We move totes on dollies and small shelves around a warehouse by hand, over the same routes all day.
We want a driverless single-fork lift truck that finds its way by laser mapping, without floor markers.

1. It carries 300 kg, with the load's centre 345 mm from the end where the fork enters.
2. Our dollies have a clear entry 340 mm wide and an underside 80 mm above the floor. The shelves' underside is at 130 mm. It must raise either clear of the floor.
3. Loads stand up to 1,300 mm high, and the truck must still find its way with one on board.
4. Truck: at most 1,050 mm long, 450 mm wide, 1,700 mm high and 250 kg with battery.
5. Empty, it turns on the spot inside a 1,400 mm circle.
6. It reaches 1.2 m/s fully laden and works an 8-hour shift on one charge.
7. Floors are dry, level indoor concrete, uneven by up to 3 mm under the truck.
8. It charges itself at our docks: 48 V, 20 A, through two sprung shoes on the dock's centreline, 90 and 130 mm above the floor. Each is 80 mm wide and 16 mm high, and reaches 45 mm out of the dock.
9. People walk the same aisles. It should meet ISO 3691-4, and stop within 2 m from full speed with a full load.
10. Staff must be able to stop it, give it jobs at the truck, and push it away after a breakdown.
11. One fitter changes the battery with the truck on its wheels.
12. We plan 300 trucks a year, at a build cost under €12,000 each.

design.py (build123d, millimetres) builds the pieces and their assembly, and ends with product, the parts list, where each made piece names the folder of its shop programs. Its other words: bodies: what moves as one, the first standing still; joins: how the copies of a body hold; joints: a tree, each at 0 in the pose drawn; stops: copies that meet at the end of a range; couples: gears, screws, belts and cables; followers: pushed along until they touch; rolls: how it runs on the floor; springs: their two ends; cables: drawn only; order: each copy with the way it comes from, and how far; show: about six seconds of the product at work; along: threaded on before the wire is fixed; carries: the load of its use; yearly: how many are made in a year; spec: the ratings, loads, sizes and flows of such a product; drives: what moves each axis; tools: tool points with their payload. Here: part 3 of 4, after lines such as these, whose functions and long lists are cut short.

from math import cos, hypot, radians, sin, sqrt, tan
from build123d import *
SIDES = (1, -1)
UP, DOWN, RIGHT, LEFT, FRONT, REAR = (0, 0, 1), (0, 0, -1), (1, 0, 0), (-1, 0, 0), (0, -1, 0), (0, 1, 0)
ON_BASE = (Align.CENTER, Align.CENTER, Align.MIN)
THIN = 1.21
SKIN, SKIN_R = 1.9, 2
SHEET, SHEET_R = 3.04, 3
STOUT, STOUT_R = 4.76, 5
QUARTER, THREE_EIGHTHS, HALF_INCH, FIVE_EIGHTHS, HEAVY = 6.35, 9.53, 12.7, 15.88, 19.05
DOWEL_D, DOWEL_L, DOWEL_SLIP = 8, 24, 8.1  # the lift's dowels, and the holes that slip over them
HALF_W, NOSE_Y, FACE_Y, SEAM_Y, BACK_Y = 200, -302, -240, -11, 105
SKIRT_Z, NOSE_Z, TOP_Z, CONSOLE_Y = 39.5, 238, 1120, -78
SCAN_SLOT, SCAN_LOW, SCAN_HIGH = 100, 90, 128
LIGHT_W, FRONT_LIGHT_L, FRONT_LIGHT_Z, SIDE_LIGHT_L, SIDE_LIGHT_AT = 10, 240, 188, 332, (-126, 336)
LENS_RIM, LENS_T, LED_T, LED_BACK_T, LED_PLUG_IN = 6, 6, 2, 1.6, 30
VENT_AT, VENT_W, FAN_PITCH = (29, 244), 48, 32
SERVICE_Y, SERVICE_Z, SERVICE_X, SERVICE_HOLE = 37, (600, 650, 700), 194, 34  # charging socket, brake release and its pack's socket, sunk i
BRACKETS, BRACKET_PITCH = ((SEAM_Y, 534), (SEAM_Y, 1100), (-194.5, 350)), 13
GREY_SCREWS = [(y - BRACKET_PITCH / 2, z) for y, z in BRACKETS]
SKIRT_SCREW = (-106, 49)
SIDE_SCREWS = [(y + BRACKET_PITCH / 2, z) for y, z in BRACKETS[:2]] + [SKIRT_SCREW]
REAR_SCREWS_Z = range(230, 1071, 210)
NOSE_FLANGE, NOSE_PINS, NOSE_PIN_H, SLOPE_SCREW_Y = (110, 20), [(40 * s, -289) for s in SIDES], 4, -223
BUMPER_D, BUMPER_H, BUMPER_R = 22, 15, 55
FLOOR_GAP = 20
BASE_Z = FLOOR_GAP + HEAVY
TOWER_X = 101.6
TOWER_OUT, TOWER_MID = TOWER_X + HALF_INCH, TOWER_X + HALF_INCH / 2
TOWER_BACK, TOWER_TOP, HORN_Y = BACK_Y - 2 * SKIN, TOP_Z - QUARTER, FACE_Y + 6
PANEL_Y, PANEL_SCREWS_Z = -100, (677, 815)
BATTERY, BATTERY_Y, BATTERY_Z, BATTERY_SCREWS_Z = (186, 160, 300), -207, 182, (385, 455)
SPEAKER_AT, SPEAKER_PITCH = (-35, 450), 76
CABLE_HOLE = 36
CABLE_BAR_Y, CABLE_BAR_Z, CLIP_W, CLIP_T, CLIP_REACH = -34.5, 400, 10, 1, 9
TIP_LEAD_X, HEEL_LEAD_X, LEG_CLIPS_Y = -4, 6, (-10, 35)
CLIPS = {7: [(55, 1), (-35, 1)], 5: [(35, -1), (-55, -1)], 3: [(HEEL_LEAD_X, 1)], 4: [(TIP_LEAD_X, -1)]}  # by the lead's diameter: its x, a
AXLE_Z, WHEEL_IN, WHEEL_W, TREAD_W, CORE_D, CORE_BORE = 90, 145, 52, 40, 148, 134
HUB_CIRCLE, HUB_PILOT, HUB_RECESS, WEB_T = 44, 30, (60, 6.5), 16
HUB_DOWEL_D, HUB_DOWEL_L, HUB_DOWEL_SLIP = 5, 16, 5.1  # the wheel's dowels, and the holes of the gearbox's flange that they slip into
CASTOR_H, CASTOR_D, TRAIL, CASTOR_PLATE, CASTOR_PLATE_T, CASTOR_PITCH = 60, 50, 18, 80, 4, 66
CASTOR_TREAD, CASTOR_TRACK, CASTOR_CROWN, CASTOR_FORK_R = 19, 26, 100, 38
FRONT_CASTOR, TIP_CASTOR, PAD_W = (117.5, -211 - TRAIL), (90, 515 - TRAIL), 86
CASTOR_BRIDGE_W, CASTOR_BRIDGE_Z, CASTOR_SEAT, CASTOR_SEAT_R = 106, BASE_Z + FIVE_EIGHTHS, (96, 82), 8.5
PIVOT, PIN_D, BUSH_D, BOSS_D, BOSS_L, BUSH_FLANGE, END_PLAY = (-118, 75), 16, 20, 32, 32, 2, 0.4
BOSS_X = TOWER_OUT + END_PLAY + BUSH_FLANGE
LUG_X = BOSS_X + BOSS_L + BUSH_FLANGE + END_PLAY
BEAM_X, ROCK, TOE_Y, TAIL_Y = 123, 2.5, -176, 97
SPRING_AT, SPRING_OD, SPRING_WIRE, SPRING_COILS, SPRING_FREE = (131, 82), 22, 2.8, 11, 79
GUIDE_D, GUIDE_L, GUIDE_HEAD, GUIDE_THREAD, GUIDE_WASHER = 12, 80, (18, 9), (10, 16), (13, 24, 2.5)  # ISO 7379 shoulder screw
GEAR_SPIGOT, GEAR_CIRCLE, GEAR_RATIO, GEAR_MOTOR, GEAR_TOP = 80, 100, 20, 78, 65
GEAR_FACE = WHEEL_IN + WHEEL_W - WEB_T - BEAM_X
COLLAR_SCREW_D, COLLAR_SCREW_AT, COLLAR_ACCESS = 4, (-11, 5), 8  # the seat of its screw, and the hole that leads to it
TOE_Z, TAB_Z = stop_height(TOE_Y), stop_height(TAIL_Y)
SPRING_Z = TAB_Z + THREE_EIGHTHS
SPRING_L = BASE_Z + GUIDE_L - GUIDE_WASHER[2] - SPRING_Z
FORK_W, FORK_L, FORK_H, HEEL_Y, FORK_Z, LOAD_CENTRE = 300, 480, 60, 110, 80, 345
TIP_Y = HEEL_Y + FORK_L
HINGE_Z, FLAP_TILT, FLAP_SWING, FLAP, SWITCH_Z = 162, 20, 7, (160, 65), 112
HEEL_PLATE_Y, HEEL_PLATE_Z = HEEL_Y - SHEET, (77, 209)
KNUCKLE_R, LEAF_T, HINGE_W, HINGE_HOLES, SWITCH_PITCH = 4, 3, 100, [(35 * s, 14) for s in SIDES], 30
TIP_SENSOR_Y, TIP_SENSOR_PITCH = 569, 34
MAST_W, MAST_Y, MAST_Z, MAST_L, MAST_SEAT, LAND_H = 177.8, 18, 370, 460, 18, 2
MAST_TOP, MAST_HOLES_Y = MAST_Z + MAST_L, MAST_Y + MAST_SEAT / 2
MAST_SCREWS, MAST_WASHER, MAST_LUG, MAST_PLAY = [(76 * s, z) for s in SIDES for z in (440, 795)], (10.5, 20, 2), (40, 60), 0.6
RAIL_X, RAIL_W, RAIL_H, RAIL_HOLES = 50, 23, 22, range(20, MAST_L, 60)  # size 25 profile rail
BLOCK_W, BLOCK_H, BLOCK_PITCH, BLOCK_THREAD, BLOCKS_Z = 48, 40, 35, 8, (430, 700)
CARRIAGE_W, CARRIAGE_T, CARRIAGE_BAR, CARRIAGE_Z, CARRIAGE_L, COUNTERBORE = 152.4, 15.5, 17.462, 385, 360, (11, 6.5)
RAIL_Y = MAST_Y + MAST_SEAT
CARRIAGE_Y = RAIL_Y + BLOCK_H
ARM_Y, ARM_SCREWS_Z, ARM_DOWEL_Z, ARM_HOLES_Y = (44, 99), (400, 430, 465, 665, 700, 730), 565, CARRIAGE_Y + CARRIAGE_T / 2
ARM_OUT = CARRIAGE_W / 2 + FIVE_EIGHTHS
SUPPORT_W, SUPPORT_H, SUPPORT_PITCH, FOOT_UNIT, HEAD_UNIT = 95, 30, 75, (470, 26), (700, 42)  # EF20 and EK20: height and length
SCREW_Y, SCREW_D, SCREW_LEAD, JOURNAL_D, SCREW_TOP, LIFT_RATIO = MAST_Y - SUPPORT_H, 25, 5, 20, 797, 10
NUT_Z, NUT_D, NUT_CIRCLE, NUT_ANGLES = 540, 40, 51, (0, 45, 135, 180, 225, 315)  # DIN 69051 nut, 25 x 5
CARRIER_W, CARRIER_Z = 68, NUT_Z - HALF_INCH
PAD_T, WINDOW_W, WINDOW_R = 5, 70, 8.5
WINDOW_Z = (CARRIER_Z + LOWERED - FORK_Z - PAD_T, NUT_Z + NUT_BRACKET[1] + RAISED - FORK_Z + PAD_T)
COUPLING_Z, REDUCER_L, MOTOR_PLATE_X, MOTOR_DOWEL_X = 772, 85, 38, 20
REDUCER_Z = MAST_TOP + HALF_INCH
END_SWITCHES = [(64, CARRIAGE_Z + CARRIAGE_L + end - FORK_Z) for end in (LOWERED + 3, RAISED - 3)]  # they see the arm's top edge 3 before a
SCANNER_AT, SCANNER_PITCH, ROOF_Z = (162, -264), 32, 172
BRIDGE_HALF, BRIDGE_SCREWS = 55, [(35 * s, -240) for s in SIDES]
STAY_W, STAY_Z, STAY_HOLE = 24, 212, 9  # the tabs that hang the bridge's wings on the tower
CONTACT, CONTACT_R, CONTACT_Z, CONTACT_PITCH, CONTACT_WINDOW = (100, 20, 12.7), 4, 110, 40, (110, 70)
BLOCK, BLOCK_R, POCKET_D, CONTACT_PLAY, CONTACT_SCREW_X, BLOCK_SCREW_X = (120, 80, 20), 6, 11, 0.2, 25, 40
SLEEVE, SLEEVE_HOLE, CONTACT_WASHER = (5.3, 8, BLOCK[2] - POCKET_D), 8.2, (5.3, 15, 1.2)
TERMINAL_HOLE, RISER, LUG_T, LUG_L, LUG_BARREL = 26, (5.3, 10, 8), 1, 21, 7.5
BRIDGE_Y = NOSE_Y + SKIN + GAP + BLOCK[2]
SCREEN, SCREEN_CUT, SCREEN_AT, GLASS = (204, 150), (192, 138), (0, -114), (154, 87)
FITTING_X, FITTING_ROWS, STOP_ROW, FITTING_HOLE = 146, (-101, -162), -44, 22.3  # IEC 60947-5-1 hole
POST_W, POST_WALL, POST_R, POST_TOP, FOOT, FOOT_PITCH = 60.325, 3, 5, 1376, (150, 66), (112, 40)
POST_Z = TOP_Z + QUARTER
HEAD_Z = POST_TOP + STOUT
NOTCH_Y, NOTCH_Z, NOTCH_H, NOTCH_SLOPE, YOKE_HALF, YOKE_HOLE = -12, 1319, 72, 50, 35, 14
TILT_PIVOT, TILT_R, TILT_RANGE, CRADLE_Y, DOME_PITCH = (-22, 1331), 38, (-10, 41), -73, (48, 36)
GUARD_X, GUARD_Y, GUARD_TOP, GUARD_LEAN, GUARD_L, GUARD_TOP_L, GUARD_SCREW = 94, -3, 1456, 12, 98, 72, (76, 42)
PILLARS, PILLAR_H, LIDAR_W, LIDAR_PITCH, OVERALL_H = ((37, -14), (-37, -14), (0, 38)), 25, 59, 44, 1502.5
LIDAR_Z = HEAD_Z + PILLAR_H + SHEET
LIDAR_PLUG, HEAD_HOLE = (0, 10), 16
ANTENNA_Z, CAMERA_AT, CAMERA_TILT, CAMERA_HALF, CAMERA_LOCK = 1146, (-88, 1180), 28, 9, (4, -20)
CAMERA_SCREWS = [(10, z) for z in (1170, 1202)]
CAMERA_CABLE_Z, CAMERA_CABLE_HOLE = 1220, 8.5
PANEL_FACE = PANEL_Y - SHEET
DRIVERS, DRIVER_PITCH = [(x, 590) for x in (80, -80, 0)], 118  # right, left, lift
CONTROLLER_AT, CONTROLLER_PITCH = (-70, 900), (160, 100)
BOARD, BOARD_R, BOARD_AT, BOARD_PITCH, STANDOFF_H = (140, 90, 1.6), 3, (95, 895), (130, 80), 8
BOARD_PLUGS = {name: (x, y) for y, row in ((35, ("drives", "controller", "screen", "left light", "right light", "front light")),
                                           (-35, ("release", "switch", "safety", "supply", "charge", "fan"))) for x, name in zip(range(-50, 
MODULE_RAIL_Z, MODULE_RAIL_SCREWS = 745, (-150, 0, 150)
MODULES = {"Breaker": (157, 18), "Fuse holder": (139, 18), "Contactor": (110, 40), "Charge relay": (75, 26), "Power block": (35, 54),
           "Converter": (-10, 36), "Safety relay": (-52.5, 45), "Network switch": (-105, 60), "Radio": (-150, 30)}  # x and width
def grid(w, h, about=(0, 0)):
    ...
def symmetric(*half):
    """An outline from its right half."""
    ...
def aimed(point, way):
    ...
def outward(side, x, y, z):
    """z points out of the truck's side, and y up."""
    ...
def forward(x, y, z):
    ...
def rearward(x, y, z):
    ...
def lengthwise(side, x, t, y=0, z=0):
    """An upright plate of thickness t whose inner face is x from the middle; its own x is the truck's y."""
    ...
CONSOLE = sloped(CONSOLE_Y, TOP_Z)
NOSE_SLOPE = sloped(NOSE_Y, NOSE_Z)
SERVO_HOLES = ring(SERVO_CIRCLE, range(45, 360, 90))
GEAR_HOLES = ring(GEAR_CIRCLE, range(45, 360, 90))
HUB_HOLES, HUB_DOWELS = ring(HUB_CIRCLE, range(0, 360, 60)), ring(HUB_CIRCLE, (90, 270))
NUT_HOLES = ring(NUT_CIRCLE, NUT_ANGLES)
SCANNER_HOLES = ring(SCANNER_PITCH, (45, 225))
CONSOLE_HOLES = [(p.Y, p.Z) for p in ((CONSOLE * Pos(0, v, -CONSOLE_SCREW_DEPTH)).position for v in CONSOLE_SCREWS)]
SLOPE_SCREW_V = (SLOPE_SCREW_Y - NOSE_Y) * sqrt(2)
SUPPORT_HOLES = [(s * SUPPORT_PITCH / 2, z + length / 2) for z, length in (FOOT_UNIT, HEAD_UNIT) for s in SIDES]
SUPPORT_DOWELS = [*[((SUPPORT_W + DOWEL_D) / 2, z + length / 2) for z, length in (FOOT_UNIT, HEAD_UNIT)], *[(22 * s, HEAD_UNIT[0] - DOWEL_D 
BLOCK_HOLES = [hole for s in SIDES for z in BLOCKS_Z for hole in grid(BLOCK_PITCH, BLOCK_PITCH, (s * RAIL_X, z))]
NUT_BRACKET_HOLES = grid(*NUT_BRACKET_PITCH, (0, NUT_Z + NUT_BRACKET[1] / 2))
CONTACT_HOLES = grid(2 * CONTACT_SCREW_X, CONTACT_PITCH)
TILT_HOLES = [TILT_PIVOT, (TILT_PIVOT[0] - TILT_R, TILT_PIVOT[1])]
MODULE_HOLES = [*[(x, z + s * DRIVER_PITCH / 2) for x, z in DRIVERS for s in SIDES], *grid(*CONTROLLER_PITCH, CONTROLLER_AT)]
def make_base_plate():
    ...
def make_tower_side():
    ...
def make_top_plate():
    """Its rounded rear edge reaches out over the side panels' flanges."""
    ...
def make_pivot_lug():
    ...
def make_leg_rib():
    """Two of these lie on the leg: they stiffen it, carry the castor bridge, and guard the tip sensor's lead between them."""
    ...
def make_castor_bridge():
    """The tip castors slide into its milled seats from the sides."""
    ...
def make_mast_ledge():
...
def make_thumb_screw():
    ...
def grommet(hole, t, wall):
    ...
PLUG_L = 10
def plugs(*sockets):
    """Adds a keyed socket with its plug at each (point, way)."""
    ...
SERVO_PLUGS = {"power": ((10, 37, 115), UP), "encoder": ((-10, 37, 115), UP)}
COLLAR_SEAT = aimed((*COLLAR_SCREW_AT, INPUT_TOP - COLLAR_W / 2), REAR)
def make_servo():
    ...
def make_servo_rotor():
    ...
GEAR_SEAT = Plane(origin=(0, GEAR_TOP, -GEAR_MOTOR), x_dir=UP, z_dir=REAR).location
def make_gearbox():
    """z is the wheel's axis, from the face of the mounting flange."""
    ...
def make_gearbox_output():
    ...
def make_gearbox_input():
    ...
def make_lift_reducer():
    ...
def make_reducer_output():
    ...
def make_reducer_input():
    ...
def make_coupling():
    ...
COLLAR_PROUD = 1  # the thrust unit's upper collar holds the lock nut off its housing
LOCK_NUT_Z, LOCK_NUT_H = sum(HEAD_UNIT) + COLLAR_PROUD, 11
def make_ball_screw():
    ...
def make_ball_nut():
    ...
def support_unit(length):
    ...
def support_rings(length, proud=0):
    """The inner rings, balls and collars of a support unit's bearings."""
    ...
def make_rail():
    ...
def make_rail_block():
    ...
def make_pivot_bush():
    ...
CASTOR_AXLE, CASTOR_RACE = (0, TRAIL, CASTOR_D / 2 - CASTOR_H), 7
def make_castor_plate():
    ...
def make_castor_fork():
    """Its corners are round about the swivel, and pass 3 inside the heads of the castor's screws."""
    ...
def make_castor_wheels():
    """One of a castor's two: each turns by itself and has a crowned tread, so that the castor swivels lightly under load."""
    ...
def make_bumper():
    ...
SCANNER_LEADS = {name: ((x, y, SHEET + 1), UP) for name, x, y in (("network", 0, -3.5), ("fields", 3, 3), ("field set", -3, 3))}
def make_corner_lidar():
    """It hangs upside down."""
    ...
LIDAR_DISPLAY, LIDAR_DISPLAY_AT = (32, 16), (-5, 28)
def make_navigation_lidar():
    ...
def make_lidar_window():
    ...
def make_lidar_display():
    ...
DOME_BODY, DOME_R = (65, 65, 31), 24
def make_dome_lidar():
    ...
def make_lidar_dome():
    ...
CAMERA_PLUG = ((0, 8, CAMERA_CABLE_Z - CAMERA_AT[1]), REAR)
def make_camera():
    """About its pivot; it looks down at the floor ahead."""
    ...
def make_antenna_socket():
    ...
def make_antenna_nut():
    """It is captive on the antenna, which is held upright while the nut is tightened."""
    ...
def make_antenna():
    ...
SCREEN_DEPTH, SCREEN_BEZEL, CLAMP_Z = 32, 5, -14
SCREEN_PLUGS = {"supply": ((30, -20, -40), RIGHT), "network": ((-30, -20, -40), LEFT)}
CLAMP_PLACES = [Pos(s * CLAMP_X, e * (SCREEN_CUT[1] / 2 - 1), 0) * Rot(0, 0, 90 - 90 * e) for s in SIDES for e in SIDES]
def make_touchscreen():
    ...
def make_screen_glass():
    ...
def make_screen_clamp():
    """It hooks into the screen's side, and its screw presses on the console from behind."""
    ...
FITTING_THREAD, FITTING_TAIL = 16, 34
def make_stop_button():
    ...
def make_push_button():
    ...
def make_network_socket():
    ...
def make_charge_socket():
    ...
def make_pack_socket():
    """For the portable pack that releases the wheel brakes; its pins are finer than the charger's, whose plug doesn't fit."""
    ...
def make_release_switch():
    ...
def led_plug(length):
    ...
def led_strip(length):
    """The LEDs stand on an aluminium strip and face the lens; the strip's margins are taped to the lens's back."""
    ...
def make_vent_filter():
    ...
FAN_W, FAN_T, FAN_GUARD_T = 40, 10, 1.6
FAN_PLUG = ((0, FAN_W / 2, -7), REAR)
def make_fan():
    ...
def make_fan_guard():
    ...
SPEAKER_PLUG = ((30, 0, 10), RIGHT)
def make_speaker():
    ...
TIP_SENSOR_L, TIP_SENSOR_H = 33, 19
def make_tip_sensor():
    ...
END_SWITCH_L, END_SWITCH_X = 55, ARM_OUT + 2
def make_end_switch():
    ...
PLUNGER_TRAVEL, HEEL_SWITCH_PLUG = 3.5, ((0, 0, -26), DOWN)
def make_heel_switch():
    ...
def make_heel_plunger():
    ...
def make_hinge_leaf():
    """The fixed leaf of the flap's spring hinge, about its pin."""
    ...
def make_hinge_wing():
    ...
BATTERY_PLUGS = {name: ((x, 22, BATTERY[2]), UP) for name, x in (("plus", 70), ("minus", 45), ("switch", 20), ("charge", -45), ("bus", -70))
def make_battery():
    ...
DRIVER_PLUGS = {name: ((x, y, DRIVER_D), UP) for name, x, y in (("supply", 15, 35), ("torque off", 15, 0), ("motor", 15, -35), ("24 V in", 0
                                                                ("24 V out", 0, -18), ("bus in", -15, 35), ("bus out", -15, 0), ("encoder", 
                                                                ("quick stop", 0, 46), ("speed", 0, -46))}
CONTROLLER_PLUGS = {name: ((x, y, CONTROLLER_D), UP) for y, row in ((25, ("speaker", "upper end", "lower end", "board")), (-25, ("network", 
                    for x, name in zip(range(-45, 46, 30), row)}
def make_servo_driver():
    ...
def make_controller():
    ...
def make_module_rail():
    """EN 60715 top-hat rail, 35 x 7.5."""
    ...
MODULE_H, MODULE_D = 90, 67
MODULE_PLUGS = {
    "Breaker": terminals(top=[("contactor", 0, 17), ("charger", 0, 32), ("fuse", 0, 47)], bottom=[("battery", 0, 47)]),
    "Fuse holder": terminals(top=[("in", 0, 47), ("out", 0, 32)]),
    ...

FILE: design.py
def rail_module(name):
    with BuildPart() as module:
        with BuildSketch(Plane.YZ):
            half = MODULE_H / 2
            Polygon(*symmetric((17.5, 7.5), (17.5, 6.5), (17, 6.5), (17.5, 4), (half, 4), (half, MODULE_D - 10), (half - 18, MODULE_D - 10),
                               (half - 18, MODULE_D)), align=None)
        extrude(amount=MODULES[name][1] / 2 - 0.2, both=True)
        if name == "Breaker":
            with Locations((0, 5, MODULE_D)):
                Box(12, 6, 10, align=ON_BASE)
        plugs(*MODULE_PLUGS[name].values())
    return module.part


# ---------------------------------------------------------------- where things stand

HUBS = [outward(s, BEAM_X, 0, AXLE_Z) for s in SIDES]
WHEELS = [outward(s, WHEEL_IN, 0, AXLE_Z) for s in SIDES]
MOTOR_X = BEAM_X - GEAR_MOTOR
SERVOS = [*[Pos(s * MOTOR_X, 0, AXLE_Z + GEAR_TOP) for s in SIDES], Pos(0, SCREW_Y, REDUCER_Z + REDUCER_L) * Rot(0, 0, 180)]  # right, left, lift
ROTORS = [*[hub * GEAR_SEAT for hub in HUBS], Pos(SERVOS[2].position)]  # each stands with its collar's screw at the access hole
CASTORS = [Pos(s * x, y, CASTOR_H) for x, y in (FRONT_CASTOR, TIP_CASTOR) for s in SIDES]
SCANNERS = [Pos(s * SCANNER_AT[0], SCANNER_AT[1], ROOF_Z) * Rot(0, 0, 45 - 45 * s) for s in SIDES]
LENSES = [forward(0, NOSE_Y + SKIN, FRONT_LIGHT_Z), *[outward(s, HALF_W - SKIN, *SIDE_LIGHT_AT) * Rot(0, 0, 45 * s) for s in SIDES]]
STRIPS = [place * Pos(0, 0, -LENS_T) * Rot(0, 0, 180 * (k == 2)) for k, place in enumerate(LENSES)]  # the side lights' plugs are at their upper ends
BLOCK_PLACE = forward(0, BRIDGE_Y, CONTACT_Z)
RISERS = [BLOCK_PLACE * Pos(x, y, -CONTACT_WASHER[2]) * Rot(180, 0, 0) for x, y in CONTACT_HOLES[:2]]  # plus, minus
LUGS = [place * Pos(0, 0, RISER[2]) for place in RISERS]
VENT_PLACE = outward(1, HALF_W, *VENT_AT)
FAN_PLACE = VENT_PLACE * Pos(0, 0, -SKIN)
CHARGE_PLACE, RELEASE_PLACE, PACK_PLACE = (outward(-1, SERVICE_X, SERVICE_Y, z) for z in SERVICE_Z)
ANTENNAS = [outward(s, POST_W / 2, 0, ANTENNA_Z) for s in SIDES]
MAST_DOWELS = [*[rearward(x, MAST_Y - 10, z) for x, z in SUPPORT_DOWELS], *[Pos(s * MOTOR_DOWEL_X, MAST_HOLES_Y, MAST_TOP - DOWEL_L / 2) for s in SIDES]]
SPRING_PLACES = [Pos(s * SPRING_AT[0], SPRING_AT[1], 0) for s in SIDES]
RIBS_X = (TOWER_OUT, TOWER_OUT + THIN)  # the console's, right and left
SPEAKER_PLACE = outward(-1, TOWER_OUT, *SPEAKER_AT)
BATTERY_PLACE = Pos(0, BATTERY_Y, BATTERY_Z)
SCREEN_PLACE = CONSOLE * Pos(*SCREEN_AT)
STOP_PLACE = CONSOLE * Pos(FITTING_X, STOP_ROW)
BUTTONS = [CONSOLE * Pos(FITTING_X, v) for v in FITTING_ROWS]
SOCKETS = [CONSOLE * Pos(-FITTING_X, v) for v in FITTING_ROWS]
HEEL = rearward(0, HEEL_PLATE_Y, HINGE_Z)
HEEL_SWITCH = rearward(0, HEEL_PLATE_Y, SWITCH_Z)
HINGE = rearward(0, HEEL_Y + KNUCKLE_R, HINGE_Z)
WING = HINGE * Rot(-FLAP_TILT, 0, 0)
DOME_PLACE = forward(0, CRADLE_Y, NOTCH_Z)
CAMERA_PLACE = Pos(0, *CAMERA_AT)
GUARDS = [Pos(s * GUARD_X, GUARD_Y, HEAD_Z) * Rot(0, 0, 90 - 90 * s) for s in SIDES]

END_SWITCH_PLACES = [outward(-1, END_SWITCH_X, y, z) for y, z in END_SWITCHES]
CLIP_PLACES = {d: [rearward(x, CABLE_BAR_Y, CABLE_BAR_Z) * Rot(0, 0, 90 + 90 * side) for x, side in leads] for d, leads in CLIPS.items()}
CLIP_PLACES[4] += [Pos(TIP_LEAD_X, y, BASE_Z) for y in LEG_CLIPS_Y]
DRIVER_PLACES = [forward(x, PANEL_FACE, z) for x, z in DRIVERS]
CONTROLLER_PLACE = forward(CONTROLLER_AT[0], PANEL_FACE, CONTROLLER_AT[1])
BOARD_PLACE = forward(BOARD_AT[0], PANEL_Y - STANDOFF_H, BOARD_AT[1])
MODULE_PLACES = {name: forward(x, PANEL_FACE, MODULE_RAIL_Z) for name, (x, _) in MODULES.items()}


def over(places, holes, height):
    return [place * Pos(x, y, height) for place in places for x, y in holes]


def under(places, holes, height):
    return [place * Rot(180, 0, 0) for place in over(places, holes, height)]


def on_sides(x, holes):
    return [outward(s, x, y, z) for s in SIDES for y, z in holes]


WAVE_WASHER = (3.2, 7, 0.5)
CAP, BUTTON, FLANGED, SUNK = "ISO4762", "ISO7380", "ISO7380-2", "ISO10642"
# Screws in steel get medium thread locker, unless they hold a setting. Those of the lift are class 10.9 or better, and clamp faces left free of paint.
SCREWS = {
    "Castor screw": (BUTTON, 6, 10, under(CASTORS, grid(CASTOR_PITCH, CASTOR_PITCH), -CASTOR_PLATE_T)),
    "Gearbox screw": (CAP, 6, 20, over(HUBS, GEAR_HOLES, HALF_INCH)),
    "Motor screw": (CAP, 5, 16, over(SERVOS, SERVO_HOLES, 8)),
    "Collar screw": (CAP, COLLAR_SCREW_D, 12, [place * COLLAR_SEAT for place in ROTORS]),
    "Wheel screw": (CAP, 6, 20, over(WHEELS, HUB_HOLES, WHEEL_W - HUB_RECESS[1])),
    "Rail screw": (CAP, 6, 25, [rearward(s * RAIL_X, RAIL_Y + RAIL_H - 9, MAST_Z + z) for s in SIDES for z in RAIL_HOLES]),
    "Support screw": (CAP, 10, 40, [forward(x, MAST_Y - 25, z) for x, z in SUPPORT_HOLES]),
    "Ball nut screw": (CAP, 6, 20, under([Pos(0, SCREW_Y, CARRIER_Z)], NUT_HOLES, -10)),
    "Reducer screw": (CAP, 5, 20, under([Pos(0, SCREW_Y, MAST_TOP)], SERVO_HOLES, 0)),
    "Motor plate screw": (CAP, 8, 25, [Pos(s * MOTOR_PLATE_X, MAST_HOLES_Y, REDUCER_Z) for s in SIDES]),
    "Mast screw": (CAP, 10, 30, [forward(x, MAST_Y - HALF_INCH - MAST_WASHER[2], z) for x, z in MAST_SCREWS]),
    "Arm screw": (BUTTON, 8, 30, on_sides(ARM_OUT, [(ARM_HOLES_Y, z) for z in ARM_SCREWS_Z])),
    "Block screw": (CAP, 6, 16, [rearward(x, CARRIAGE_Y + CARRIAGE_T - COUNTERBORE[1], z) for x, z in BLOCK_HOLES]),
    "Nut bracket screw": (CAP, 8, 30, [rearward(x, CARRIAGE_Y + CARRIAGE_T, z) for x, z in NUT_BRACKET_HOLES]),
    "Hinge screw": (BUTTON, 3, 6, over([HEEL], HINGE_HOLES, SHEET + LEAF_T)),
    "Flap screw": (BUTTON, 3, 4, under([WING], [(x, -y) for x, y in HINGE_HOLES], -1 - THIN)),
    "Heel switch screw": (BUTTON, 3, 8, over([HEEL_SWITCH], [(s * SWITCH_PITCH / 2, 0) for s in SIDES], SHEET)),
    "Tip sensor screw": (CAP, 4, 20, [Pos(s * TIP_SENSOR_PITCH / 2, TIP_SENSOR_Y, BASE_Z + TIP_SENSOR_H - 6) for s in SIDES]),
    "Corner lidar screw": (BUTTON, 4, 8, over(SCANNERS, SCANNER_HOLES, SHEET)),
    "Contact screw": (CAP, 5, 16, under([BLOCK_PLACE], CONTACT_HOLES[2:], -CONTACT_WASHER[2])),
    "Lug screw": (CAP, 5, 25, over(LUGS, [(0, 0)], LUG_T)),
    "Contact block screw": (CAP, 5, 16, under([BLOCK_PLACE], [(s * BLOCK_SCREW_X, 0) for s in SIDES], -SHEET)),
    "Bridge screw": (CAP, 6, 16, [Pos(x, y, BASE_Z + SHEET) for x, y in BRIDGE_SCREWS]),
    "Stay screw": (FLANGED, 6, 16, [forward(s * TOWER_MID, HORN_Y - SHEET, STAY_Z) for s in SIDES]),
    "Module screw": (CAP, 3, 6, [forward(x, PANEL_FACE - 3, z) for x, z in MODULE_HOLES]),
    "Module rail screw": (BUTTON, 3, 4, [forward(x, PANEL_FACE - 1, MODULE_RAIL_Z) for x in MODULE_RAIL_SCREWS]),
    "Board screw": (BUTTON, 3, 6, over([BOARD_PLACE], grid(*BOARD_PITCH), BOARD[2])),
    "Plate screw": (CAP, 5, 12, [forward(s * TOWER_MID, PANEL_FACE, z) for s in SIDES for z in PANEL_SCREWS_Z]),
    "Battery screw": (CAP, 6, 16, [forward(s * TOWER_MID, BATTERY_Y - 3, z) for s in SIDES for z in BATTERY_SCREWS_Z]),
    "Clip screw": (BUTTON, 4, 6, [place * Pos(CLIP_REACH, 0, 2 * CLIP_T) for places in CLIP_PLACES.values() for place in places]),
    "Speaker screw": (CAP, 4, 12, over([SPEAKER_PLACE], [(0, s * SPEAKER_PITCH / 2) for s in SIDES], 3)),
    "Dome lidar screw": (BUTTON, 3, 8, under([DOME_PLACE], grid(*DOME_PITCH[::-1]), -SHEET)),
    "Tilt screw": (BUTTON, 3, 6, on_sides(YOKE_HALF + WAVE_WASHER[2], TILT_HOLES)),
    "Camera bracket screw": (BUTTON, 3, 6, [forward(x, -POST_W / 2 - SHEET, z) for x, z in CAMERA_SCREWS]),
    "Camera screw": (CAP, 4, 12, [outward(-1, CAMERA_HALF + SHEET, CAMERA_AT[0] + CAMERA_LOCK[0], CAMERA_AT[1] + CAMERA_LOCK[1])]),
    "Lidar screw": (BUTTON, 4, 8, under([Pos(0, 0, LIDAR_Z)], grid(LIDAR_PITCH, LIDAR_PITCH), -SHEET)),
    "Pillar screw": (BUTTON, 4, 8, [Pos(x, y, LIDAR_Z) for x, y in PILLARS]),
    "Guard screw": (BUTTON, 4, 8, over([Pos(0, GUARD_Y, HEAD_Z)], grid(2 * GUARD_SCREW[0], 2 * GUARD_SCREW[1]), SHEET)),
    "Post screw": (SUNK, 6, 14, over([Pos(0, 0, POST_Z)], grid(*FOOT_PITCH), 0)),
    "Console screw": (CAP, 5, 12, [outward(s, x + SHEET, y, z) for s, x in zip(SIDES, RIBS_X) for y, z in CONSOLE_HOLES]),
    "Clamp screw": (CAP, 4, 20, under([SCREEN_PLACE * place for place in CLAMP_PLACES], [(0, 6)], -SHEET - 20)),
    "Slope screw": (FLANGED, 4, 10, over([NOSE_SLOPE], [(s * TOWER_MID, SLOPE_SCREW_V) for s in SIDES], 0)),
    "Fan screw": (BUTTON, 3, 20, over([VENT_PLACE], grid(FAN_PITCH, FAN_PITCH), 1.3)),
    "Side screw": (FLANGED, 4, 8, on_sides(HALF_W, SIDE_SCREWS)),
    "Rear screw": (FLANGED, 4, 12, [rearward(s * TOWER_MID, BACK_Y, z) for s in SIDES for z in REAR_SCREWS_Z]),
    "Grey cover screw": (FLANGED, 4, 8, on_sides(HALF_W, GREY_SCREWS)),
}


def each(piece, places):
    return [place * piece for place in places]


def screws(name):
    *size, places = SCREWS[name]
    return each(screw(*size), places)


if __name__ == "__main__":
    assembly = Compound(children=[
        Location((0, 0, FLOOR_GAP)) * make_base_plate(),  # Base plate-1
        *each(make_tower_side(), [lengthwise(s, TOWER_X, HALF_INCH) for s in SIDES]),  # Tower side
        Location((0, 0, TOWER_TOP)) * make_top_plate(),  # Top plate-1
        *each(make_pivot_lug(), [lengthwise(s, LUG_X, HALF_INCH, *PIVOT) for s in SIDES]),  # Pivot lug
        *each(make_leg_rib(), [Pos(0, 0, BASE_Z), Pos(0, 0, CASTOR_BRIDGE_Z) * Rot(0, 180, 0)]),  # Leg rib
        Location((0, TIP_CASTOR[1], CASTOR_BRIDGE_Z)) * make_castor_bridge(),  # Castor bridge-1
        rearward(0, MAST_Y, MAST_Z) * make_mast_ledge(),  # Mast ledge-1
        *each(make_mast_seat(), [forward(TOWER_X, MAST_Y, z) if x > 0 else rearward(-TOWER_X, MAST_Y - HALF_INCH, z) for x, z in MAST_SCREWS]),  # Mast seat
        Plane((-SERVICE_X, SERVICE_Y, SERVICE_Z[1]), REAR, RIGHT).location * make_service_bracket(),  # Service bracket-1
        Location((0, BATTERY_Y, BATTERY_Z - SHEET)) * make_battery_tray(),  # Battery tray-1
        forward(0, CABLE_BAR_Y, CABLE_BAR_Z) * make_cable_bar(),  # Cable bar-1
        *each(make_cover_bracket(), [Plane((s * (HALF_W - SKIN), y, z), REAR, (-s, 0, 0)).location for s in SIDES for y, z in BRACKETS]),  # Cover bracket
        *each(make_skirt_tab(), [lengthwise(s, HALF_W - SKIN - STOUT, STOUT, *SKIRT_SCREW) for s in SIDES]),  # Skirt tab

        *each(make_rocker_beam(), [lengthwise(s, BEAM_X, HALF_INCH) for s in SIDES]),  # Rocker beam
        *each(make_rocker_boss(), on_sides(BOSS_X, [PIVOT])),  # Rocker boss
        *each(make_castor_pad(), CASTORS[:2]),  # Castor pad
        *each(make_spring_tab(), over(SPRING_PLACES, [(0, 0)], TAB_Z)),  # Spring tab
        *each(make_pivot_bush(), [outward(s * e, e * x, *PIVOT) for s in SIDES for e, x in ((1, BOSS_X + BOSS_L), (-1, BOSS_X))]),  # Pivot bush
        *each(make_pivot_pin(), on_sides(LUG_X + HALF_INCH, [PIVOT])),  # Pivot pin
        *each(make_pin_clip(), [lengthwise(s, TOWER_X - CLIP_PLAY - CLIP_GROOVE[1], CLIP_GROOVE[1], *PIVOT) for s in SIDES]),  # Pin clip
        *each(make_rocker_spring(), over(SPRING_PLACES, [(0, 0)], SPRING_Z)),  # Rocker spring
        *each(washer(*GUIDE_WASHER), over(SPRING_PLACES, [(0, 0)], SPRING_Z + SPRING_L)),  # Spring washer
        *each(make_spring_guide(), over(SPRING_PLACES, [(0, 0)], BASE_Z)),  # Spring guide
        *each(make_gearbox(), HUBS),  # Gearbox
        *each(make_gearbox_output(), HUBS),  # Gearbox output
        *each(make_gearbox_input(), ROTORS[:2]),  # Gearbox input
        *each(make_servo(), SERVOS),  # Servo
        *each(make_servo_rotor(), ROTORS),  # Servo rotor
        *each(dowel(HUB_DOWEL_D, HUB_DOWEL_L), over(HUBS, HUB_DOWELS, GEAR_FACE - HUB_DOWEL_L / 2)),  # Hub dowel
        *each(make_wheel_core(), WHEELS),  # Wheel core
        *each(make_tyre(), WHEELS),  # Tyre
        *each(make_castor_plate(), CASTORS),  # Castor plate
        *each(make_castor_fork(), CASTORS),  # Castor fork
        *each(make_castor_wheels(), [place * aimed(CASTOR_AXLE, (s, 0, 0)) * Pos(0, 0, CASTOR_TRACK / 2) for place in CASTORS for s in SIDES]),  # Castor wheels

        rearward(0, MAST_Y, MAST_Z) * make_mast(),  # Mast-1
        *each(dowel(DOWEL_D, DOWEL_L), MAST_DOWELS),  # Mast dowel
        *each(washer(*MAST_WASHER), [forward(x, MAST_Y - HALF_INCH, z) for x, z in MAST_SCREWS]),  # Mast washer
        *each(make_stop_pad(), [Pos(0, MAST_HOLES_Y, z) for z in (WINDOW_Z[0], WINDOW_Z[1] - PAD_T)]),  # Stop pad
        *each(make_rail(), [rearward(s * RAIL_X, RAIL_Y, MAST_Z) for s in SIDES]),  # Rail
        *each(make_rail_block(), [rearward(s * RAIL_X, RAIL_Y, z) for s in SIDES for z in BLOCKS_Z]),  # Rail block
        Location((0, SCREW_Y, 0)) * make_ball_screw(),  # Ball screw-1
        Location((0, SCREW_Y, CARRIER_Z)) * make_ball_nut(),  # Ball nut-1
        Location((0, SCREW_Y, CARRIER_Z)) * make_nut_carrier(),  # Nut carrier-1
        Location((0, SCREW_Y, NUT_Z)) * make_nut_bracket(),  # Nut bracket-1
        Location((0, SCREW_Y, FOOT_UNIT[0])) * support_unit(FOOT_UNIT[1]),  # Foot bearing-1
        Location((0, SCREW_Y, FOOT_UNIT[0])) * support_rings(FOOT_UNIT[1]),  # Foot bearing ring-1
        Location((0, SCREW_Y, HEAD_UNIT[0])) * support_unit(HEAD_UNIT[1]),  # Thrust bearing-1
        Location((0, SCREW_Y, HEAD_UNIT[0])) * support_rings(HEAD_UNIT[1], COLLAR_PROUD),  # Thrust bearing rings-1
        Location((0, SCREW_Y, LOCK_NUT_Z)) * hex_nut(JOURNAL_D, 30, LOCK_NUT_H),  # Bearing nut-1
        Location((0, SCREW_Y, COUPLING_Z)) * make_coupling(),  # Coupling-1
        Location((0, SCREW_Y, MAST_TOP)) * make_motor_plate(),  # Motor plate-1
        Location((0, SCREW_Y, REDUCER_Z)) * make_lift_reducer(),  # Lift reducer-1
        Location((0, SCREW_Y, REDUCER_Z)) * make_reducer_output(),  # Reducer output-1
        ROTORS[2] * make_reducer_input(),  # Reducer input-1
        *each(make_end_switch(), END_SWITCH_PLACES),  # End switch
        *each(hex_nut(12, 18, 6), [outward(-1, TOWER_OUT, y, z) for y, z in END_SWITCHES]),  # End switch nut

        rearward(0, CARRIAGE_Y, CARRIAGE_Z) * make_carriage_plate(),  # Carriage plate-1
        *each(make_fork_arm(), [lengthwise(s, CARRIAGE_W / 2, FIVE_EIGHTHS) for s in SIDES]),  # Fork arm
        *each(dowel(DOWEL_D, DOWEL_L), on_sides((CARRIAGE_W - DOWEL_L) / 2, [(ARM_HOLES_Y, ARM_DOWEL_Z)])),  # Arm dowel
        Location((0, HEEL_Y, FORK_Z), (0, 180, 0)) * make_fork_deck(),  # Fork deck-1
        forward(0, TIP_Y, FORK_Z - STOUT) * make_fork_tip_plate(),  # Fork tip plate-1
        HEEL * make_heel_plate(),  # Heel plate-1
        *each(make_flap_stop(), [lengthwise(s, FLAP[0] / 2 - HALF_INCH - 4, HALF_INCH, HEEL_Y, HINGE_Z) for s in SIDES]),  # Flap stop
        HINGE * make_hinge_leaf(),  # Hinge leaf-1
        WING * make_hinge_wing(),  # Hinge wing-1
        WING * Pos(0, 0, -1 - THIN) * make_heel_flap(),  # Heel flap-1
        HEEL_SWITCH * make_heel_switch(),  # Heel switch-1
        HEEL_SWITCH * make_heel_plunger(),  # Heel plunger-1
        Location((0, TIP_SENSOR_Y, BASE_Z)) * make_tip_sensor(),  # Tip sensor-1

        make_scanner_bridge(),  # Scanner bridge-1
        *each(make_scanner_shield(), [Pos(s * SCANNER_AT[0], SCANNER_AT[1], SCAN_LOW - SKIN) * Rot(0, 0, 45 * s) * Pos(0, SHIELD_BACK) for s in SIDES]),  # Scanner shield
        *each(make_corner_lidar(), SCANNERS),  # Corner lidar
        BLOCK_PLACE * make_contact_block(),  # Contact block-1
        *each(make_charging_contact(), over([BLOCK_PLACE], [(0, s * CONTACT_PITCH / 2) for s in SIDES], BLOCK[2] - POCKET_D)),  # Charging contact
        *each(washer(*SLEEVE), over([BLOCK_PLACE], CONTACT_HOLES, 0)),  # Contact sleeve
        *each(washer(*CONTACT_WASHER), under([BLOCK_PLACE], CONTACT_HOLES, 0)),  # Contact washer
        *each(washer(*RISER), RISERS),  # Lug riser
        *each(make_ring_lug(), LUGS),  # Ring lug
        Location((0, 0, FLOOR_GAP)) * make_bumper(),  # Bumper-1

        BATTERY_PLACE * make_battery(),  # Battery-1
        forward(0, PANEL_Y, 0) * make_electrical_plate(),  # Electrical plate-1
        *each(washer(3, 4.2, STANDOFF_H), over([forward(0, PANEL_Y, 0)], grid(*BOARD_PITCH, BOARD_AT), 0)),  # Board standoff
        BOARD_PLACE * make_io_board(),  # IO board-1
        *each(make_servo_driver(), DRIVER_PLACES),  # Servo driver
        CONTROLLER_PLACE * make_controller(),  # Controller-1
        forward(0, PANEL_FACE, MODULE_RAIL_Z) * make_module_rail(),  # Module rail-1
        MODULE_PLACES["Breaker"] * rail_module("Breaker"),  # Breaker-1
        MODULE_PLACES["Fuse holder"] * rail_module("Fuse holder"),  # Fuse holder-1
        MODULE_PLACES["Contactor"] * rail_module("Contactor"),  # Contactor-1
        MODULE_PLACES["Charge relay"] * rail_module("Charge relay"),  # Charge relay-1
        MODULE_PLACES["Power block"] * rail_module("Power block"),  # Power block-1
        MODULE_PLACES["Converter"] * rail_module("Converter"),  # Converter-1
        MODULE_PLACES["Safety relay"] * rail_module("Safety relay"),  # Safety relay-1
        MODULE_PLACES["Network switch"] * rail_module("Network switch"),  # Network switch-1
        MODULE_PLACES["Radio"] * rail_module("Radio"),  # Radio-1
        SPEAKER_PLACE * make_speaker(),  # Speaker-1
        *each(cable_clip(7), CLIP_PLACES[7]),  # Power clip
        *each(cable_clip(5), CLIP_PLACES[5]),  # Encoder clip
        *each(cable_clip(3), CLIP_PLACES[3]),  # Heel clip
        *each(cable_clip(4), CLIP_PLACES[4]),  # Tip clip
        CHARGE_PLACE * make_charge_socket(),  # Charge socket-1
        RELEASE_PLACE * make_release_switch(),  # Release switch-1
        PACK_PLACE * make_pack_socket(),  # Pack socket-1

        Location((0, 0, TOWER_TOP)) * grommet(CABLE_HOLE, QUARTER, 2),  # Grommet-1
        Location((*LIDAR_PLUG, POST_TOP)) * grommet(HEAD_HOLE, STOUT, 1.2),  # Head grommet-1
        rearward(0, -POST_W / 2, CAMERA_CABLE_Z) * grommet(CAMERA_CABLE_HOLE, POST_WALL, 1.2),  # Camera grommet-1
        forward(0, NOTCH_Y + SKIN, NOTCH_Z) * grommet(YOKE_HOLE, SKIN, 1.2),  # Yoke grommet-1
        Location((0, 0, TOP_Z)) * make_post_foot(),  # Post foot-1
        Location((0, 0, POST_Z)) * make_post(),  # Post-1
        Location((0, 0, POST_TOP)) * make_head_plate(),  # Head plate-1
        forward(0, NOTCH_Y + SKIN, NOTCH_Z) * make_sensor_yoke(),  # Sensor yoke-1
        rearward(0, CRADLE_Y, NOTCH_Z) * make_sensor_cradle(),  # Sensor cradle-1
        *each(washer(*WAVE_WASHER), on_sides(YOKE_HALF, TILT_HOLES)),  # Tilt washer
        DOME_PLACE * make_dome_lidar(),  # Dome lidar-1
        DOME_PLACE * Pos(0, 0, DOME_BODY[2]) * make_lidar_dome(),  # Lidar dome-1
        forward(0, -POST_W / 2, CAMERA_AT[1]) * make_camera_bracket(),  # Camera bracket-1
        CAMERA_PLACE * make_camera(),  # Camera-1
        outward(-1, CAMERA_HALF + SHEET, *CAMERA_AT) * make_thumb_screw(),  # Thumb screw-1
        *each(make_antenna_socket(), ANTENNAS),  # Antenna socket
        *each(make_antenna(), ANTENNAS),  # Antenna
        *each(make_antenna_nut(), ANTENNAS),  # Antenna nut
        *each(make_pillar(), [Pos(x, y, HEAD_Z) for x, y in PILLARS]),  # Pillar
        Location((0, 0, LIDAR_Z - SHEET)) * make_lidar_plate(),  # Lidar plate-1
        Location((0, 0, LIDAR_Z)) * make_navigation_lidar(),  # Navigation lidar-1
        Location((0, 0, GUARD_TOP)) * make_lidar_window(),  # Lidar window-1
        forward(LIDAR_DISPLAY_AT[0], -LIDAR_W / 2, LIDAR_Z + LIDAR_DISPLAY_AT[1]) * make_lidar_display(),  # Lidar display-1
        *each(make_lidar_guard(), GUARDS),  # Lidar guard

        CONSOLE * Pos(0, 0, -SHEET) * make_console(),  # Console-1
        *each(make_console_rib(), [CONSOLE * lengthwise(s, x, SHEET) for s, x in zip(SIDES, RIBS_X)]),  # Console rib
        CONSOLE * lengthwise(-1, TOWER_OUT, THIN) * make_console_shim(),  # Console shim-1
        SCREEN_PLACE * make_touchscreen(),  # Touchscreen-1
        SCREEN_PLACE * Pos(0, 0, SCREEN_BEZEL - 2) * make_screen_glass(),  # Screen glass-1
        *each(make_screen_clamp(), [SCREEN_PLACE * place for place in CLAMP_PLACES]),  # Screen clamp
        STOP_PLACE * washer(22.2, 46, 1.5),  # Stop collar-1
        STOP_PLACE * make_stop_button(),  # Stop button-1
        *each(make_push_button(), BUTTONS),  # Push button
        *each(make_network_socket(), SOCKETS),  # Network socket
        *each(hex_nut(22, 26, 5), under([STOP_PLACE, *BUTTONS, *SOCKETS, CHARGE_PLACE, RELEASE_PLACE, PACK_PLACE], [(0, 0)], -SHEET)),  # Ring nut

        make_nose(),  # Nose-1
        *each(dowel(5, 16), [Pos(x, y, BASE_Z + NOSE_PIN_H - 16) for x, y in NOSE_PINS]),  # Nose pin
        make_right_panel(),  # Right panel-1
        make_left_panel(),  # Left panel-1
        rearward(0, TOWER_BACK, 0) * make_rear_panel(),  # Rear panel-1
        make_grey_cover(),  # Grey cover-1
        LENSES[0] * make_front_lens(),  # Front lens-1
        *each(make_side_lens(), LENSES[1:]),  # Side lens
        STRIPS[0] * led_strip(FRONT_LIGHT_L),  # Front LED strip-1
        *each(led_strip(SIDE_LIGHT_L), STRIPS[1:]),  # Side LED strip
        VENT_PLACE * make_vent_filter(),  # Vent filter-1
        FAN_PLACE * make_fan(),  # Fan-1
        FAN_PLACE * Pos(0, 0, -FAN_T) * make_fan_guard(),  # Fan guard-1
        *each(make_fan_nut(), under([VENT_PLACE], grid(FAN_PITCH, FAN_PITCH), -SKIN - FAN_T - FAN_GUARD_T)),  # Fan nut

        *screws("Castor screw"),  # Castor screw
        *screws("Gearbox screw"),  # Gearbox screw
        *screws("Motor screw"),  # Motor screw
        *screws("Collar screw"),  # Collar screw
        *screws("Wheel screw"),  # Wheel screw
        *screws("Rail screw"),  # Rail screw
        *screws("Support screw"),  # Support screw
        *screws("Ball nut screw"),  # Ball nut screw
        *screws("Reducer screw"),  # Reducer screw
        *screws("Motor plate screw"),  # Motor plate screw
        *screws("Mast screw"),  # Mast screw
        *screws("Arm screw"),  # Arm screw
        *screws("Block screw"),  # Block screw
        *screws("Nut bracket screw"),  # Nut bracket screw
        *screws("Hinge screw"),  # Hinge screw
        *screws("Flap screw"),  # Flap screw
        *screws("Heel switch screw"),  # Heel switch screw
        *screws("Tip sensor screw"),  # Tip sensor screw
        *screws("Corner lidar screw"),  # Corner lidar screw
        *screws("Contact screw"),  # Contact screw
        *screws("Lug screw"),  # Lug screw
        *screws("Contact block screw"),  # Contact block screw
        *screws("Bridge screw"),  # Bridge screw
        *screws("Stay screw"),  # Stay screw
        *screws("Module screw"),  # Module screw
        *screws("Module rail screw"),  # Module rail screw
        *screws("Board screw"),  # Board screw
        *screws("Plate screw"),  # Plate screw
        *screws("Battery screw"),  # Battery screw
        *screws("Clip screw"),  # Clip screw
        *screws("Speaker screw"),  # Speaker screw
        *screws("Dome lidar screw"),  # Dome lidar screw
        *screws("Tilt screw"),  # Tilt screw
        *screws("Camera bracket screw"),  # Camera bracket screw
        *screws("Camera screw"),  # Camera screw
        *screws("Lidar screw"),  # Lidar screw
        *screws("Pillar screw"),  # Pillar screw
        *screws("Guard screw"),  # Guard screw
        *screws("Post screw"),  # Post screw
        *screws("Console screw"),  # Console screw
        *screws("Clamp screw"),  # Clamp screw
        *screws("Slope screw"),  # Slope screw
        *screws("Fan screw"),  # Fan screw
        *screws("Side screw"),  # Side screw
        *screws("Rear screw"),  # Rear screw
        *screws("Grey cover screw"),  # Grey cover screw
    ])


# ---------------------------------------------------------------- cables

def at(place, point, way, reach=0):
    """A cable's end on a placed part: where it is, and the way in which it leaves."""
    frame = Plane(place * aimed(point, way))
    return frame.origin + frame.z_dir * reach, frame.z_dir


def module(name, socket):
    return at(MODULE_PLACES[name], *MODULE_PLUGS[name][socket], PLUG_L)


def driver(k, socket):
    return at(DRIVER_PLACES[k], *DRIVER_PLUGS[socket], PLUG_L)


def controller(socket):
    return at(CONTROLLER_PLACE, *CONTROLLER_PLUGS[socket], PLUG_L)


def board(socket):
    return at(BOARD_PLACE, (*BOARD_PLUGS[socket], BOARD[2]), UP)


def battery(socket):
    return at(BATTERY_PLACE, *BATTERY_PLUGS[socket], PLUG_L)


def servo(k, socket):
    return at(SERVOS[k], *SERVO_PLUGS[socket], PLUG_L)


def fitting(place, side):
    return at(place, (side * 9.5, 0, 7 - FITTING_TAIL), (side, 0, 0))


def wire(d, colour, start, route, end, loop=()):
    """A cable in straight runs and round bends. Each word of the route is a run along x, y or z to that coordinate, or to the end's.

    loop: the points by which it hangs slack from a moving body before it reaches the start.
    """
    points = [start[0]]
    for word in route.split():
        point, axis = list(points[-1]), "xyz".index(word[0])
        point[axis] = float(word[1:] or tuple(end[0])[axis])
        points.append(Vector(point))
    through = [start]
    for a, b, c in zip(points, points[1:], points[2:]):
        into, out = (b - a).normalized(), (c - b).normalized()
        for point, way in ((b - into * BEND * d, into), (b + out * BEND * d, out)):
            if (point - through[-1][0]).length > 0.5:
                through.append((point, way))
    through.append((end[0], -end[1]))
    return {"d": d, "finish": colour, "through": [[body, tuple(point), tuple(way)] for body, point, way in [*loop, *[("frame", *step) for step in through]]]}


def clipped(d, x, rise=CLIP_W):
    """On the axis of a clip of the cable bar."""
    return Vector(x, CABLE_BAR_Y + CLIP_T + d / 2, CABLE_BAR_Z + rise), Vector(UP)


def motor_wire(d, colour, k, socket, route, end):
    """It runs in an S from its drive motor to its clip, so that the rocker can swing."""
    point, way = servo(k, socket)
    body = ("right rocker", "left rocker")[k]
    return wire(d, colour, clipped(d, point.X), route, end,
                [(body, point, way), (body, point + way * 20, way), ("frame", point + Vector(0, -35, 62), Vector(FRONT)), ("frame", *clipped(d, point.X, -25))])


def tip_wire(d, colour, route, end):
    """It lies between the leg's ribs, and rises between the drives from a clip on the base plate to one on the cable bar."""
    x, y, z = TIP_LEAD_X, clipped(d, TIP_LEAD_X)[0].Y, BASE_Z + CLIP_T + d / 2
    steps = [((x, TIP_SENSOR_Y - TIP_SENSOR_L / 2, z), FRONT), ((x, y + BEND * d, z), FRONT), ((x, y, z + BEND * d), UP)]
    return wire(d, colour, clipped(d, x), route, end, [("frame", *step) for step in steps])


def scanner(k, lead):
    return at(SCANNERS[k], *SCANNER_LEADS[lead])


def light(k, length):
    return at(STRIPS[k], *led_plug(length), PLUG_L)


BEND = 3.3  # radius over diameter
RED, DARK, ORANGE, GREEN, BLUE, YELLOW, LIGHT = (f"{colour} rubber" for colour in ("#b81c1c", "#161616", "#e06a10", "#2a8a3c", "#2a5cb0", "#d8c020", "#8a8c8e"))
HEEL_LEAD = at(HEEL_SWITCH, *HEEL_SWITCH_PLUG, PLUG_L)
BUMPER_LEAD = (Vector(HALF_W - BUMPER_D / 2, NOSE_Y + BUMPER_R - BUMPER_D, FLOOR_GAP + BUMPER_H / 2), Vector(REAR))

# 48 V, 35 Ah battery, 60 A fuse: 10 mm2 to the 50 A breaker, the contactor and the power block; from its 15 A slow fuses, 2 x 1.5 mm2
# to each driver (10 A at the motor's rating, 30 A for a second). Neither pole touches the frame.
# On and off: the lower console button works the battery's remote input. Off, the BMS opens the pack's outlet, and the whole truck is dead.
# Each driver: one cable for its motor's phases and 24 V brake, one for its encoder, one for both torque-off channels. The bus cable chains CAN.
# Charging, 48 V 20 A in 6 mm2: plus contact, charge relay, breaker; minus contact, power block. The relay is closed only at the dock.
# The charging socket in the left panel goes straight to the battery's charge port: a charger there wakes a flat battery, with the truck on or off.
# 24 V, 5 A, from the converter, which has a 6 A fuse ahead of the contactor: the I/O board fuses it for controller, screen, switch, safety relay and
# drives (three 7 W brakes, and the logic that keeps encoders and CAN alive in a stop), and switches lights, fan and charge relay; 102 W in all.
# The switch feeds lidars, camera and radio over their network cables. The controller feeds and reads end switches and heel switch, and drives the speaker.
#
# Stop button, bumper, key switch, the corner lidars' fields and the tip sensor are wired to the safety relay. It reads both wheels' speeds from
# the encoders' sin/cos tracks, which the drivers only loop through. The controller is told of a stop, and has no part in it.
# Bumper, key or overspeed: torque off at once, and the brakes close; they give 1.1 m/s2 laden. The lift stops so in every case.
# Stop button, field or tip sensor: the relay opens the wheel drivers' quick stop inputs, and they brake by themselves at 2 m/s2, with 25 Nm
# at most; that is 0.27 m from 1 m/s, empty. Torque goes off at standstill, or within 50 ms if the speed falls by less than 0.9 m/s2.
# The truck goes on 2 s after a field has cleared. Every other stop drops the contactor too, until the upper console button resets the relay.
# Console first, the relay picks the lidars' field set by the measured speed: 0.25 m to 0.3 m/s, 0.6 m to 0.8 m/s, and 1.5 m to 1.45 m/s.
# Laden, with a failed ramp and 0.2 s until the brakes bite, the truck needs 0.1, 0.46 and 1.26 m.
# The controller may ask for the fourth set, the docking field, which leaves out the room ahead of the nose. The relay grants it only
# under 0.1 m/s, from which the bumper stops the laden truck in 12 mm.
# Fork first the relay allows 0.3 m/s, and mutes the tip sensor for the last creep under a dolly.
# The key in the left panel lets the truck be pushed. Turned, its two NC contacts hold torque and contactor off and bar the reset; its first NO contact
# asks the relay to put 24 V on the wheel drivers' release core. Stop button, bumper or a speed over 0.5 m/s close the brakes again.
# Without the truck's own 24 V, a portable pack in the socket above the key feeds that core through the key's second NO contact. Its two cores run in
# the key's lead and the release lead, are joined at the relay's plugs, and pass a diode on the I/O board. The pack's button is held down to push.
# The 24 V lead has that third core from the board to the right driver and on to the left. The lift's driver comes last, on two cores,
# so that the key cannot open the lift's brake; its quick stop plug holds a wire link.
#
# Leads that move are clipped to the cable bar. Those of lights and fan have a plug at the cover, and a loop that lets it come away.
# The others are tied into looms at the holes of the tower's sides and the slots of the electrical plate; the ties are left out
CABLES = [
    motor_wire(7, ORANGE, 0, "power", "z490 y-80 x5 y-130 x y-180 z y", driver(0, "motor")),
    motor_wire(7, ORANGE, 1, "power", "z490 y-180 x15 z x y", driver(1, "motor")),
    wire(7, ORANGE, servo(2, "power"), "z1105 x85 z975 y-180 z615 x z y", driver(2, "motor")),
    motor_wire(5, GREEN, 0, "encoder", "z500 y-130 x105 y-180 z x y", driver(0, "encoder")),
    motor_wire(5, GREEN, 1, "encoder", "z485 x y-175 z y", driver(1, "encoder")),
    wire(5, GREEN, servo(2, "encoder"), "z1070 x45 z990 y-95 x z505 y-170 z y", driver(2, "encoder")),

    wire(6, RED, battery("plus"), "z515 y-110 x z670 y z", module("Breaker", "battery")),
    wire(6, DARK, battery("minus"), "z515 y-110 x-40 z660 x y z", module("Power block", "minus")),
    wire(6, RED, module("Breaker", "contactor"), "z830 x z", module("Contactor", "in")),
    wire(6, RED, module("Contactor", "out"), "z660 x z", module("Power block", "plus")),
    wire(7, DARK, module("Power block", "right"), "y-210 z x y", driver(0, "supply")),
    wire(7, DARK, module("Power block", "left"), "y-225 x z y", driver(1, "supply")),
    wire(7, DARK, module("Power block", "lift"), "y-210 z y", driver(2, "supply")),
    wire(5, RED, at(LUGS[0], *LUG_MOUTH), "x70 y-155 x120 z595 x y-200 z670 y z", module("Charge relay", "in")),
    wire(5, DARK, at(LUGS[1], *LUG_MOUTH), "x75 z130 y-160 x120 z650 y-115 x y z", module("Power block", "contact")),
    wire(5, RED, module("Charge relay", "out"), "z825 y-190 x y z", module("Breaker", "charger")),
    wire(7, DARK, fitting(CHARGE_PLACE, 1), "y-85 x-120 z470 y-135 z520 x y z", battery("charge")),
    wire(3, LIGHT, fitting(BUTTONS[1], 1), "x170 y-115 z505 x y z", battery("switch")),
    wire(3, RED, module("Breaker", "fuse"), "z820 y-185 x95 y x z", module("Fuse holder", "in")),
    wire(3, RED, module("Fuse holder", "out"), "z820 x z", module("Converter", "plus")),
    wire(3, DARK, module("Power block", "converter"), "z820 x z", module("Converter", "minus")),

    wire(5, DARK, module("Converter", "out"), "z x y", board("supply")),
    wire(5, LIGHT, board("controller"), "y-170 z965 x z y", controller("board")),
    wire(4, DARK, board("screen"), "y z965 x55 z x", at(SCREEN_PLACE, *SCREEN_PLUGS["supply"], PLUG_L)),
    wire(4, DARK, board("switch"), "y z825 x z", module("Network switch", "supply")),
    wire(4, DARK, board("safety"), "y-130 z820 x-25 y-160 x y z", module("Safety relay", "supply")),
    wire(4, DARK, board("drives"), "y-195 z x y", driver(0, "24 V in")),
    wire(4, DARK, driver(0, "24 V out"), "y-190 x z y", driver(1, "24 V in")),
    wire(4, DARK, driver(1, "24 V out"), "y-180 x z y", driver(2, "24 V in")),  # two cores
    wire(3, DARK, board("charge"), "y x150 z820 x z", module("Charge relay", "coil")),
    wire(3, DARK, light(0, FRONT_LIGHT_L), "y-260 z250 x130 z195 y-180 z490 x170 y-120 z x y", board("front light")),
    wire(3, DARK, light(1, SIDE_LIGHT_L), "x160 z340 y-70 z400 x z975 y-120 z y", board("right light")),
    wire(3, DARK, light(2, SIDE_LIGHT_L), "x-160 z340 y-70 z460 x-120 z985 y-120 x z y", board("left light")),
    wire(3, DARK, at(FAN_PLACE, *FAN_PLUG, PLUG_L), "z310 x160 z215 x120 z980 y-120 x z y", board("fan")),

    wire(4, YELLOW, fitting(STOP_PLACE, 1), "x175 z815 y-130 x-25 y-180 x y z", module("Safety relay", "stop")),
    wire(3, YELLOW, fitting(BUTTONS[0], 1), "x170 y-110 z835 x-30 z810 y-145 x y z", module("Safety relay", "reset")),
    wire(3, DARK, BUMPER_LEAD, "y-185 z100 x125 y-160 z650 x0 y z675 x z", module("Safety relay", "bumper")),
    wire(4, YELLOW, scanner(0, "fields"), "z210 y x120 z580 x z", module("Safety relay", "right lidar")),
    wire(4, YELLOW, scanner(1, "fields"), "z195 y-120 z660 x y z", module("Safety relay", "left lidar")),
    tip_wire(4, YELLOW, "z460 y-5 x-85 z500 y x-40 z665 x z", module("Safety relay", "tip")),
    wire(3, YELLOW, module("Safety relay", "coil"), "z815 x-75 y-190 x y z", module("Contactor", "coil")),
    wire(4, YELLOW, module("Safety relay", "right"), "y-200 z x y", driver(0, "torque off")),
    wire(4, YELLOW, module("Safety relay", "left"), "y-200 z640 y-165 x-35 z x y", driver(1, "torque off")),
    wire(4, YELLOW, module("Safety relay", "lift"), "y-195 z635 x45 y-165 z x y", driver(2, "torque off")),
    wire(4, YELLOW, module("Safety relay", "right quick stop"), "y-195 z y-165 x y", driver(0, "quick stop")),
    wire(4, YELLOW, module("Safety relay", "left quick stop"), "y-195 x-110 z x y", driver(1, "quick stop")),
    wire(4, GREEN, driver(0, "speed"), "y-195 z y-225 x y", module("Safety relay", "right speed")),
    wire(4, GREEN, driver(1, "speed"), "y-195 z735 x-40 z x y", module("Safety relay", "left speed")),
    wire(4, YELLOW, scanner(0, "field set"), "z220 y z600 x z", module("Safety relay", "right field set")),
    wire(4, YELLOW, scanner(1, "field set"), "z215 y z675 x z", module("Safety relay", "left field set")),
    wire(4, YELLOW, fitting(RELEASE_PLACE, 1), "y-60 x-195 y z825 x z", module("Safety relay", "key")),
    wire(3, YELLOW, module("Safety relay", "release"), "z830 y-120 x z y", board("release")),
    wire(3, YELLOW, fitting(PACK_PLACE, -1), "y57 z y", fitting(RELEASE_PLACE, -1)),
    wire(4, YELLOW, module("Safety relay", "controller"), "z815 y-185 x-25 z x y", controller("safety")),

    wire(4, LIGHT, controller("bus"), "y-180 z815 x z y", driver(0, "bus in")),
    wire(4, LIGHT, driver(0, "bus out"), "y-170 x z y", driver(2, "bus in")),
    wire(4, LIGHT, driver(2, "bus out"), "y-185 x z y", driver(1, "bus in")),
    wire(4, LIGHT, driver(1, "bus out"), "y x-125 z510 x z", battery("bus")),
    wire(3, LIGHT, at(END_SWITCH_PLACES[0], (0, 0, END_SWITCH_L), UP), "x-175 y-90 z y-165 x y", controller("lower end")),
    wire(3, LIGHT, at(END_SWITCH_PLACES[1], (0, 0, END_SWITCH_L), UP), "x-180 y-160 x-110 z x y", controller("upper end")),
    wire(3, LIGHT, clipped(3, HEEL_LEAD_X), "z465 y-10 x z490 y-175 z y", controller("heel"),
         [("fork", *HEEL_LEAD), ("frame", *clipped(3, HEEL_LEAD_X, -160))]),  # it hangs in a J between the drives
    wire(3, LIGHT, at(SPEAKER_PLACE, *SPEAKER_PLUG, PLUG_L), "y-115 x-170 z880 y-160 x z y", controller("speaker")),

    wire(5, BLUE, controller("network"), "y-185 x-150 z825 y x z", module("Network switch", "controller")),
    wire(5, BLUE, at(SCREEN_PLACE, *SCREEN_PLUGS["network"], PLUG_L), "x-65 z825 y-190 x y z", module("Network switch", "screen")),
    wire(5, BLUE, fitting(SOCKETS[0], -1), "x-190 z y-205 x y", module("Network switch", "upper socket")),
    wire(5, BLUE, fitting(SOCKETS[1], -1), "x-190 z775 x y-215 z y", module("Network switch", "lower socket")),
    wire(5, BLUE, module("Radio", "network"), "z665 x-190 z625 x z", module("Network switch", "radio")),
    wire(5, BLUE, scanner(0, "network"), "z195 x125 y-165 z650 x y z", module("Network switch", "right lidar")),
    wire(5, BLUE, scanner(1, "network"), "z195 y z650 x z", module("Network switch", "left lidar")),
    wire(5, DARK, at(Pos(0, 0, LIDAR_Z), (*LIDAR_PLUG, 0), DOWN, PLUG_L), "z1105 x55 z990 y x20 z835 x z", module("Network switch", "navigation")),
    wire(5, DARK, (Vector(0, 0, NOTCH_Z - BEND * 5), Vector(DOWN)), "z1070 y-60 z975 y-170 x z835 y z", module("Network switch", "dome"),
         [("lidar tilt", *at(DOME_PLACE, (0, 0, 0), DOWN, PLUG_L)), ("frame", Vector(0, -BEND * 5, NOTCH_Z), Vector(REAR))]),
    wire(4, DARK, at(CAMERA_PLACE, *CAMERA_PLUG), "y-5 z1090 x35 z980 y-115 z830 x y z", module("Network switch", "camera")),
    wire(2.5, DARK, at(ANTENNAS[0], (0, 0, -6), DOWN), "x5 z1070 y-60 z980 y x z", module("Radio", "right")),
    wire(2.5, DARK, at(ANTENNAS[1], (0, 0, -6), DOWN), "x-5 z1070 y-60 z975 y-130 x z815 y z", module("Radio", "left")),
]
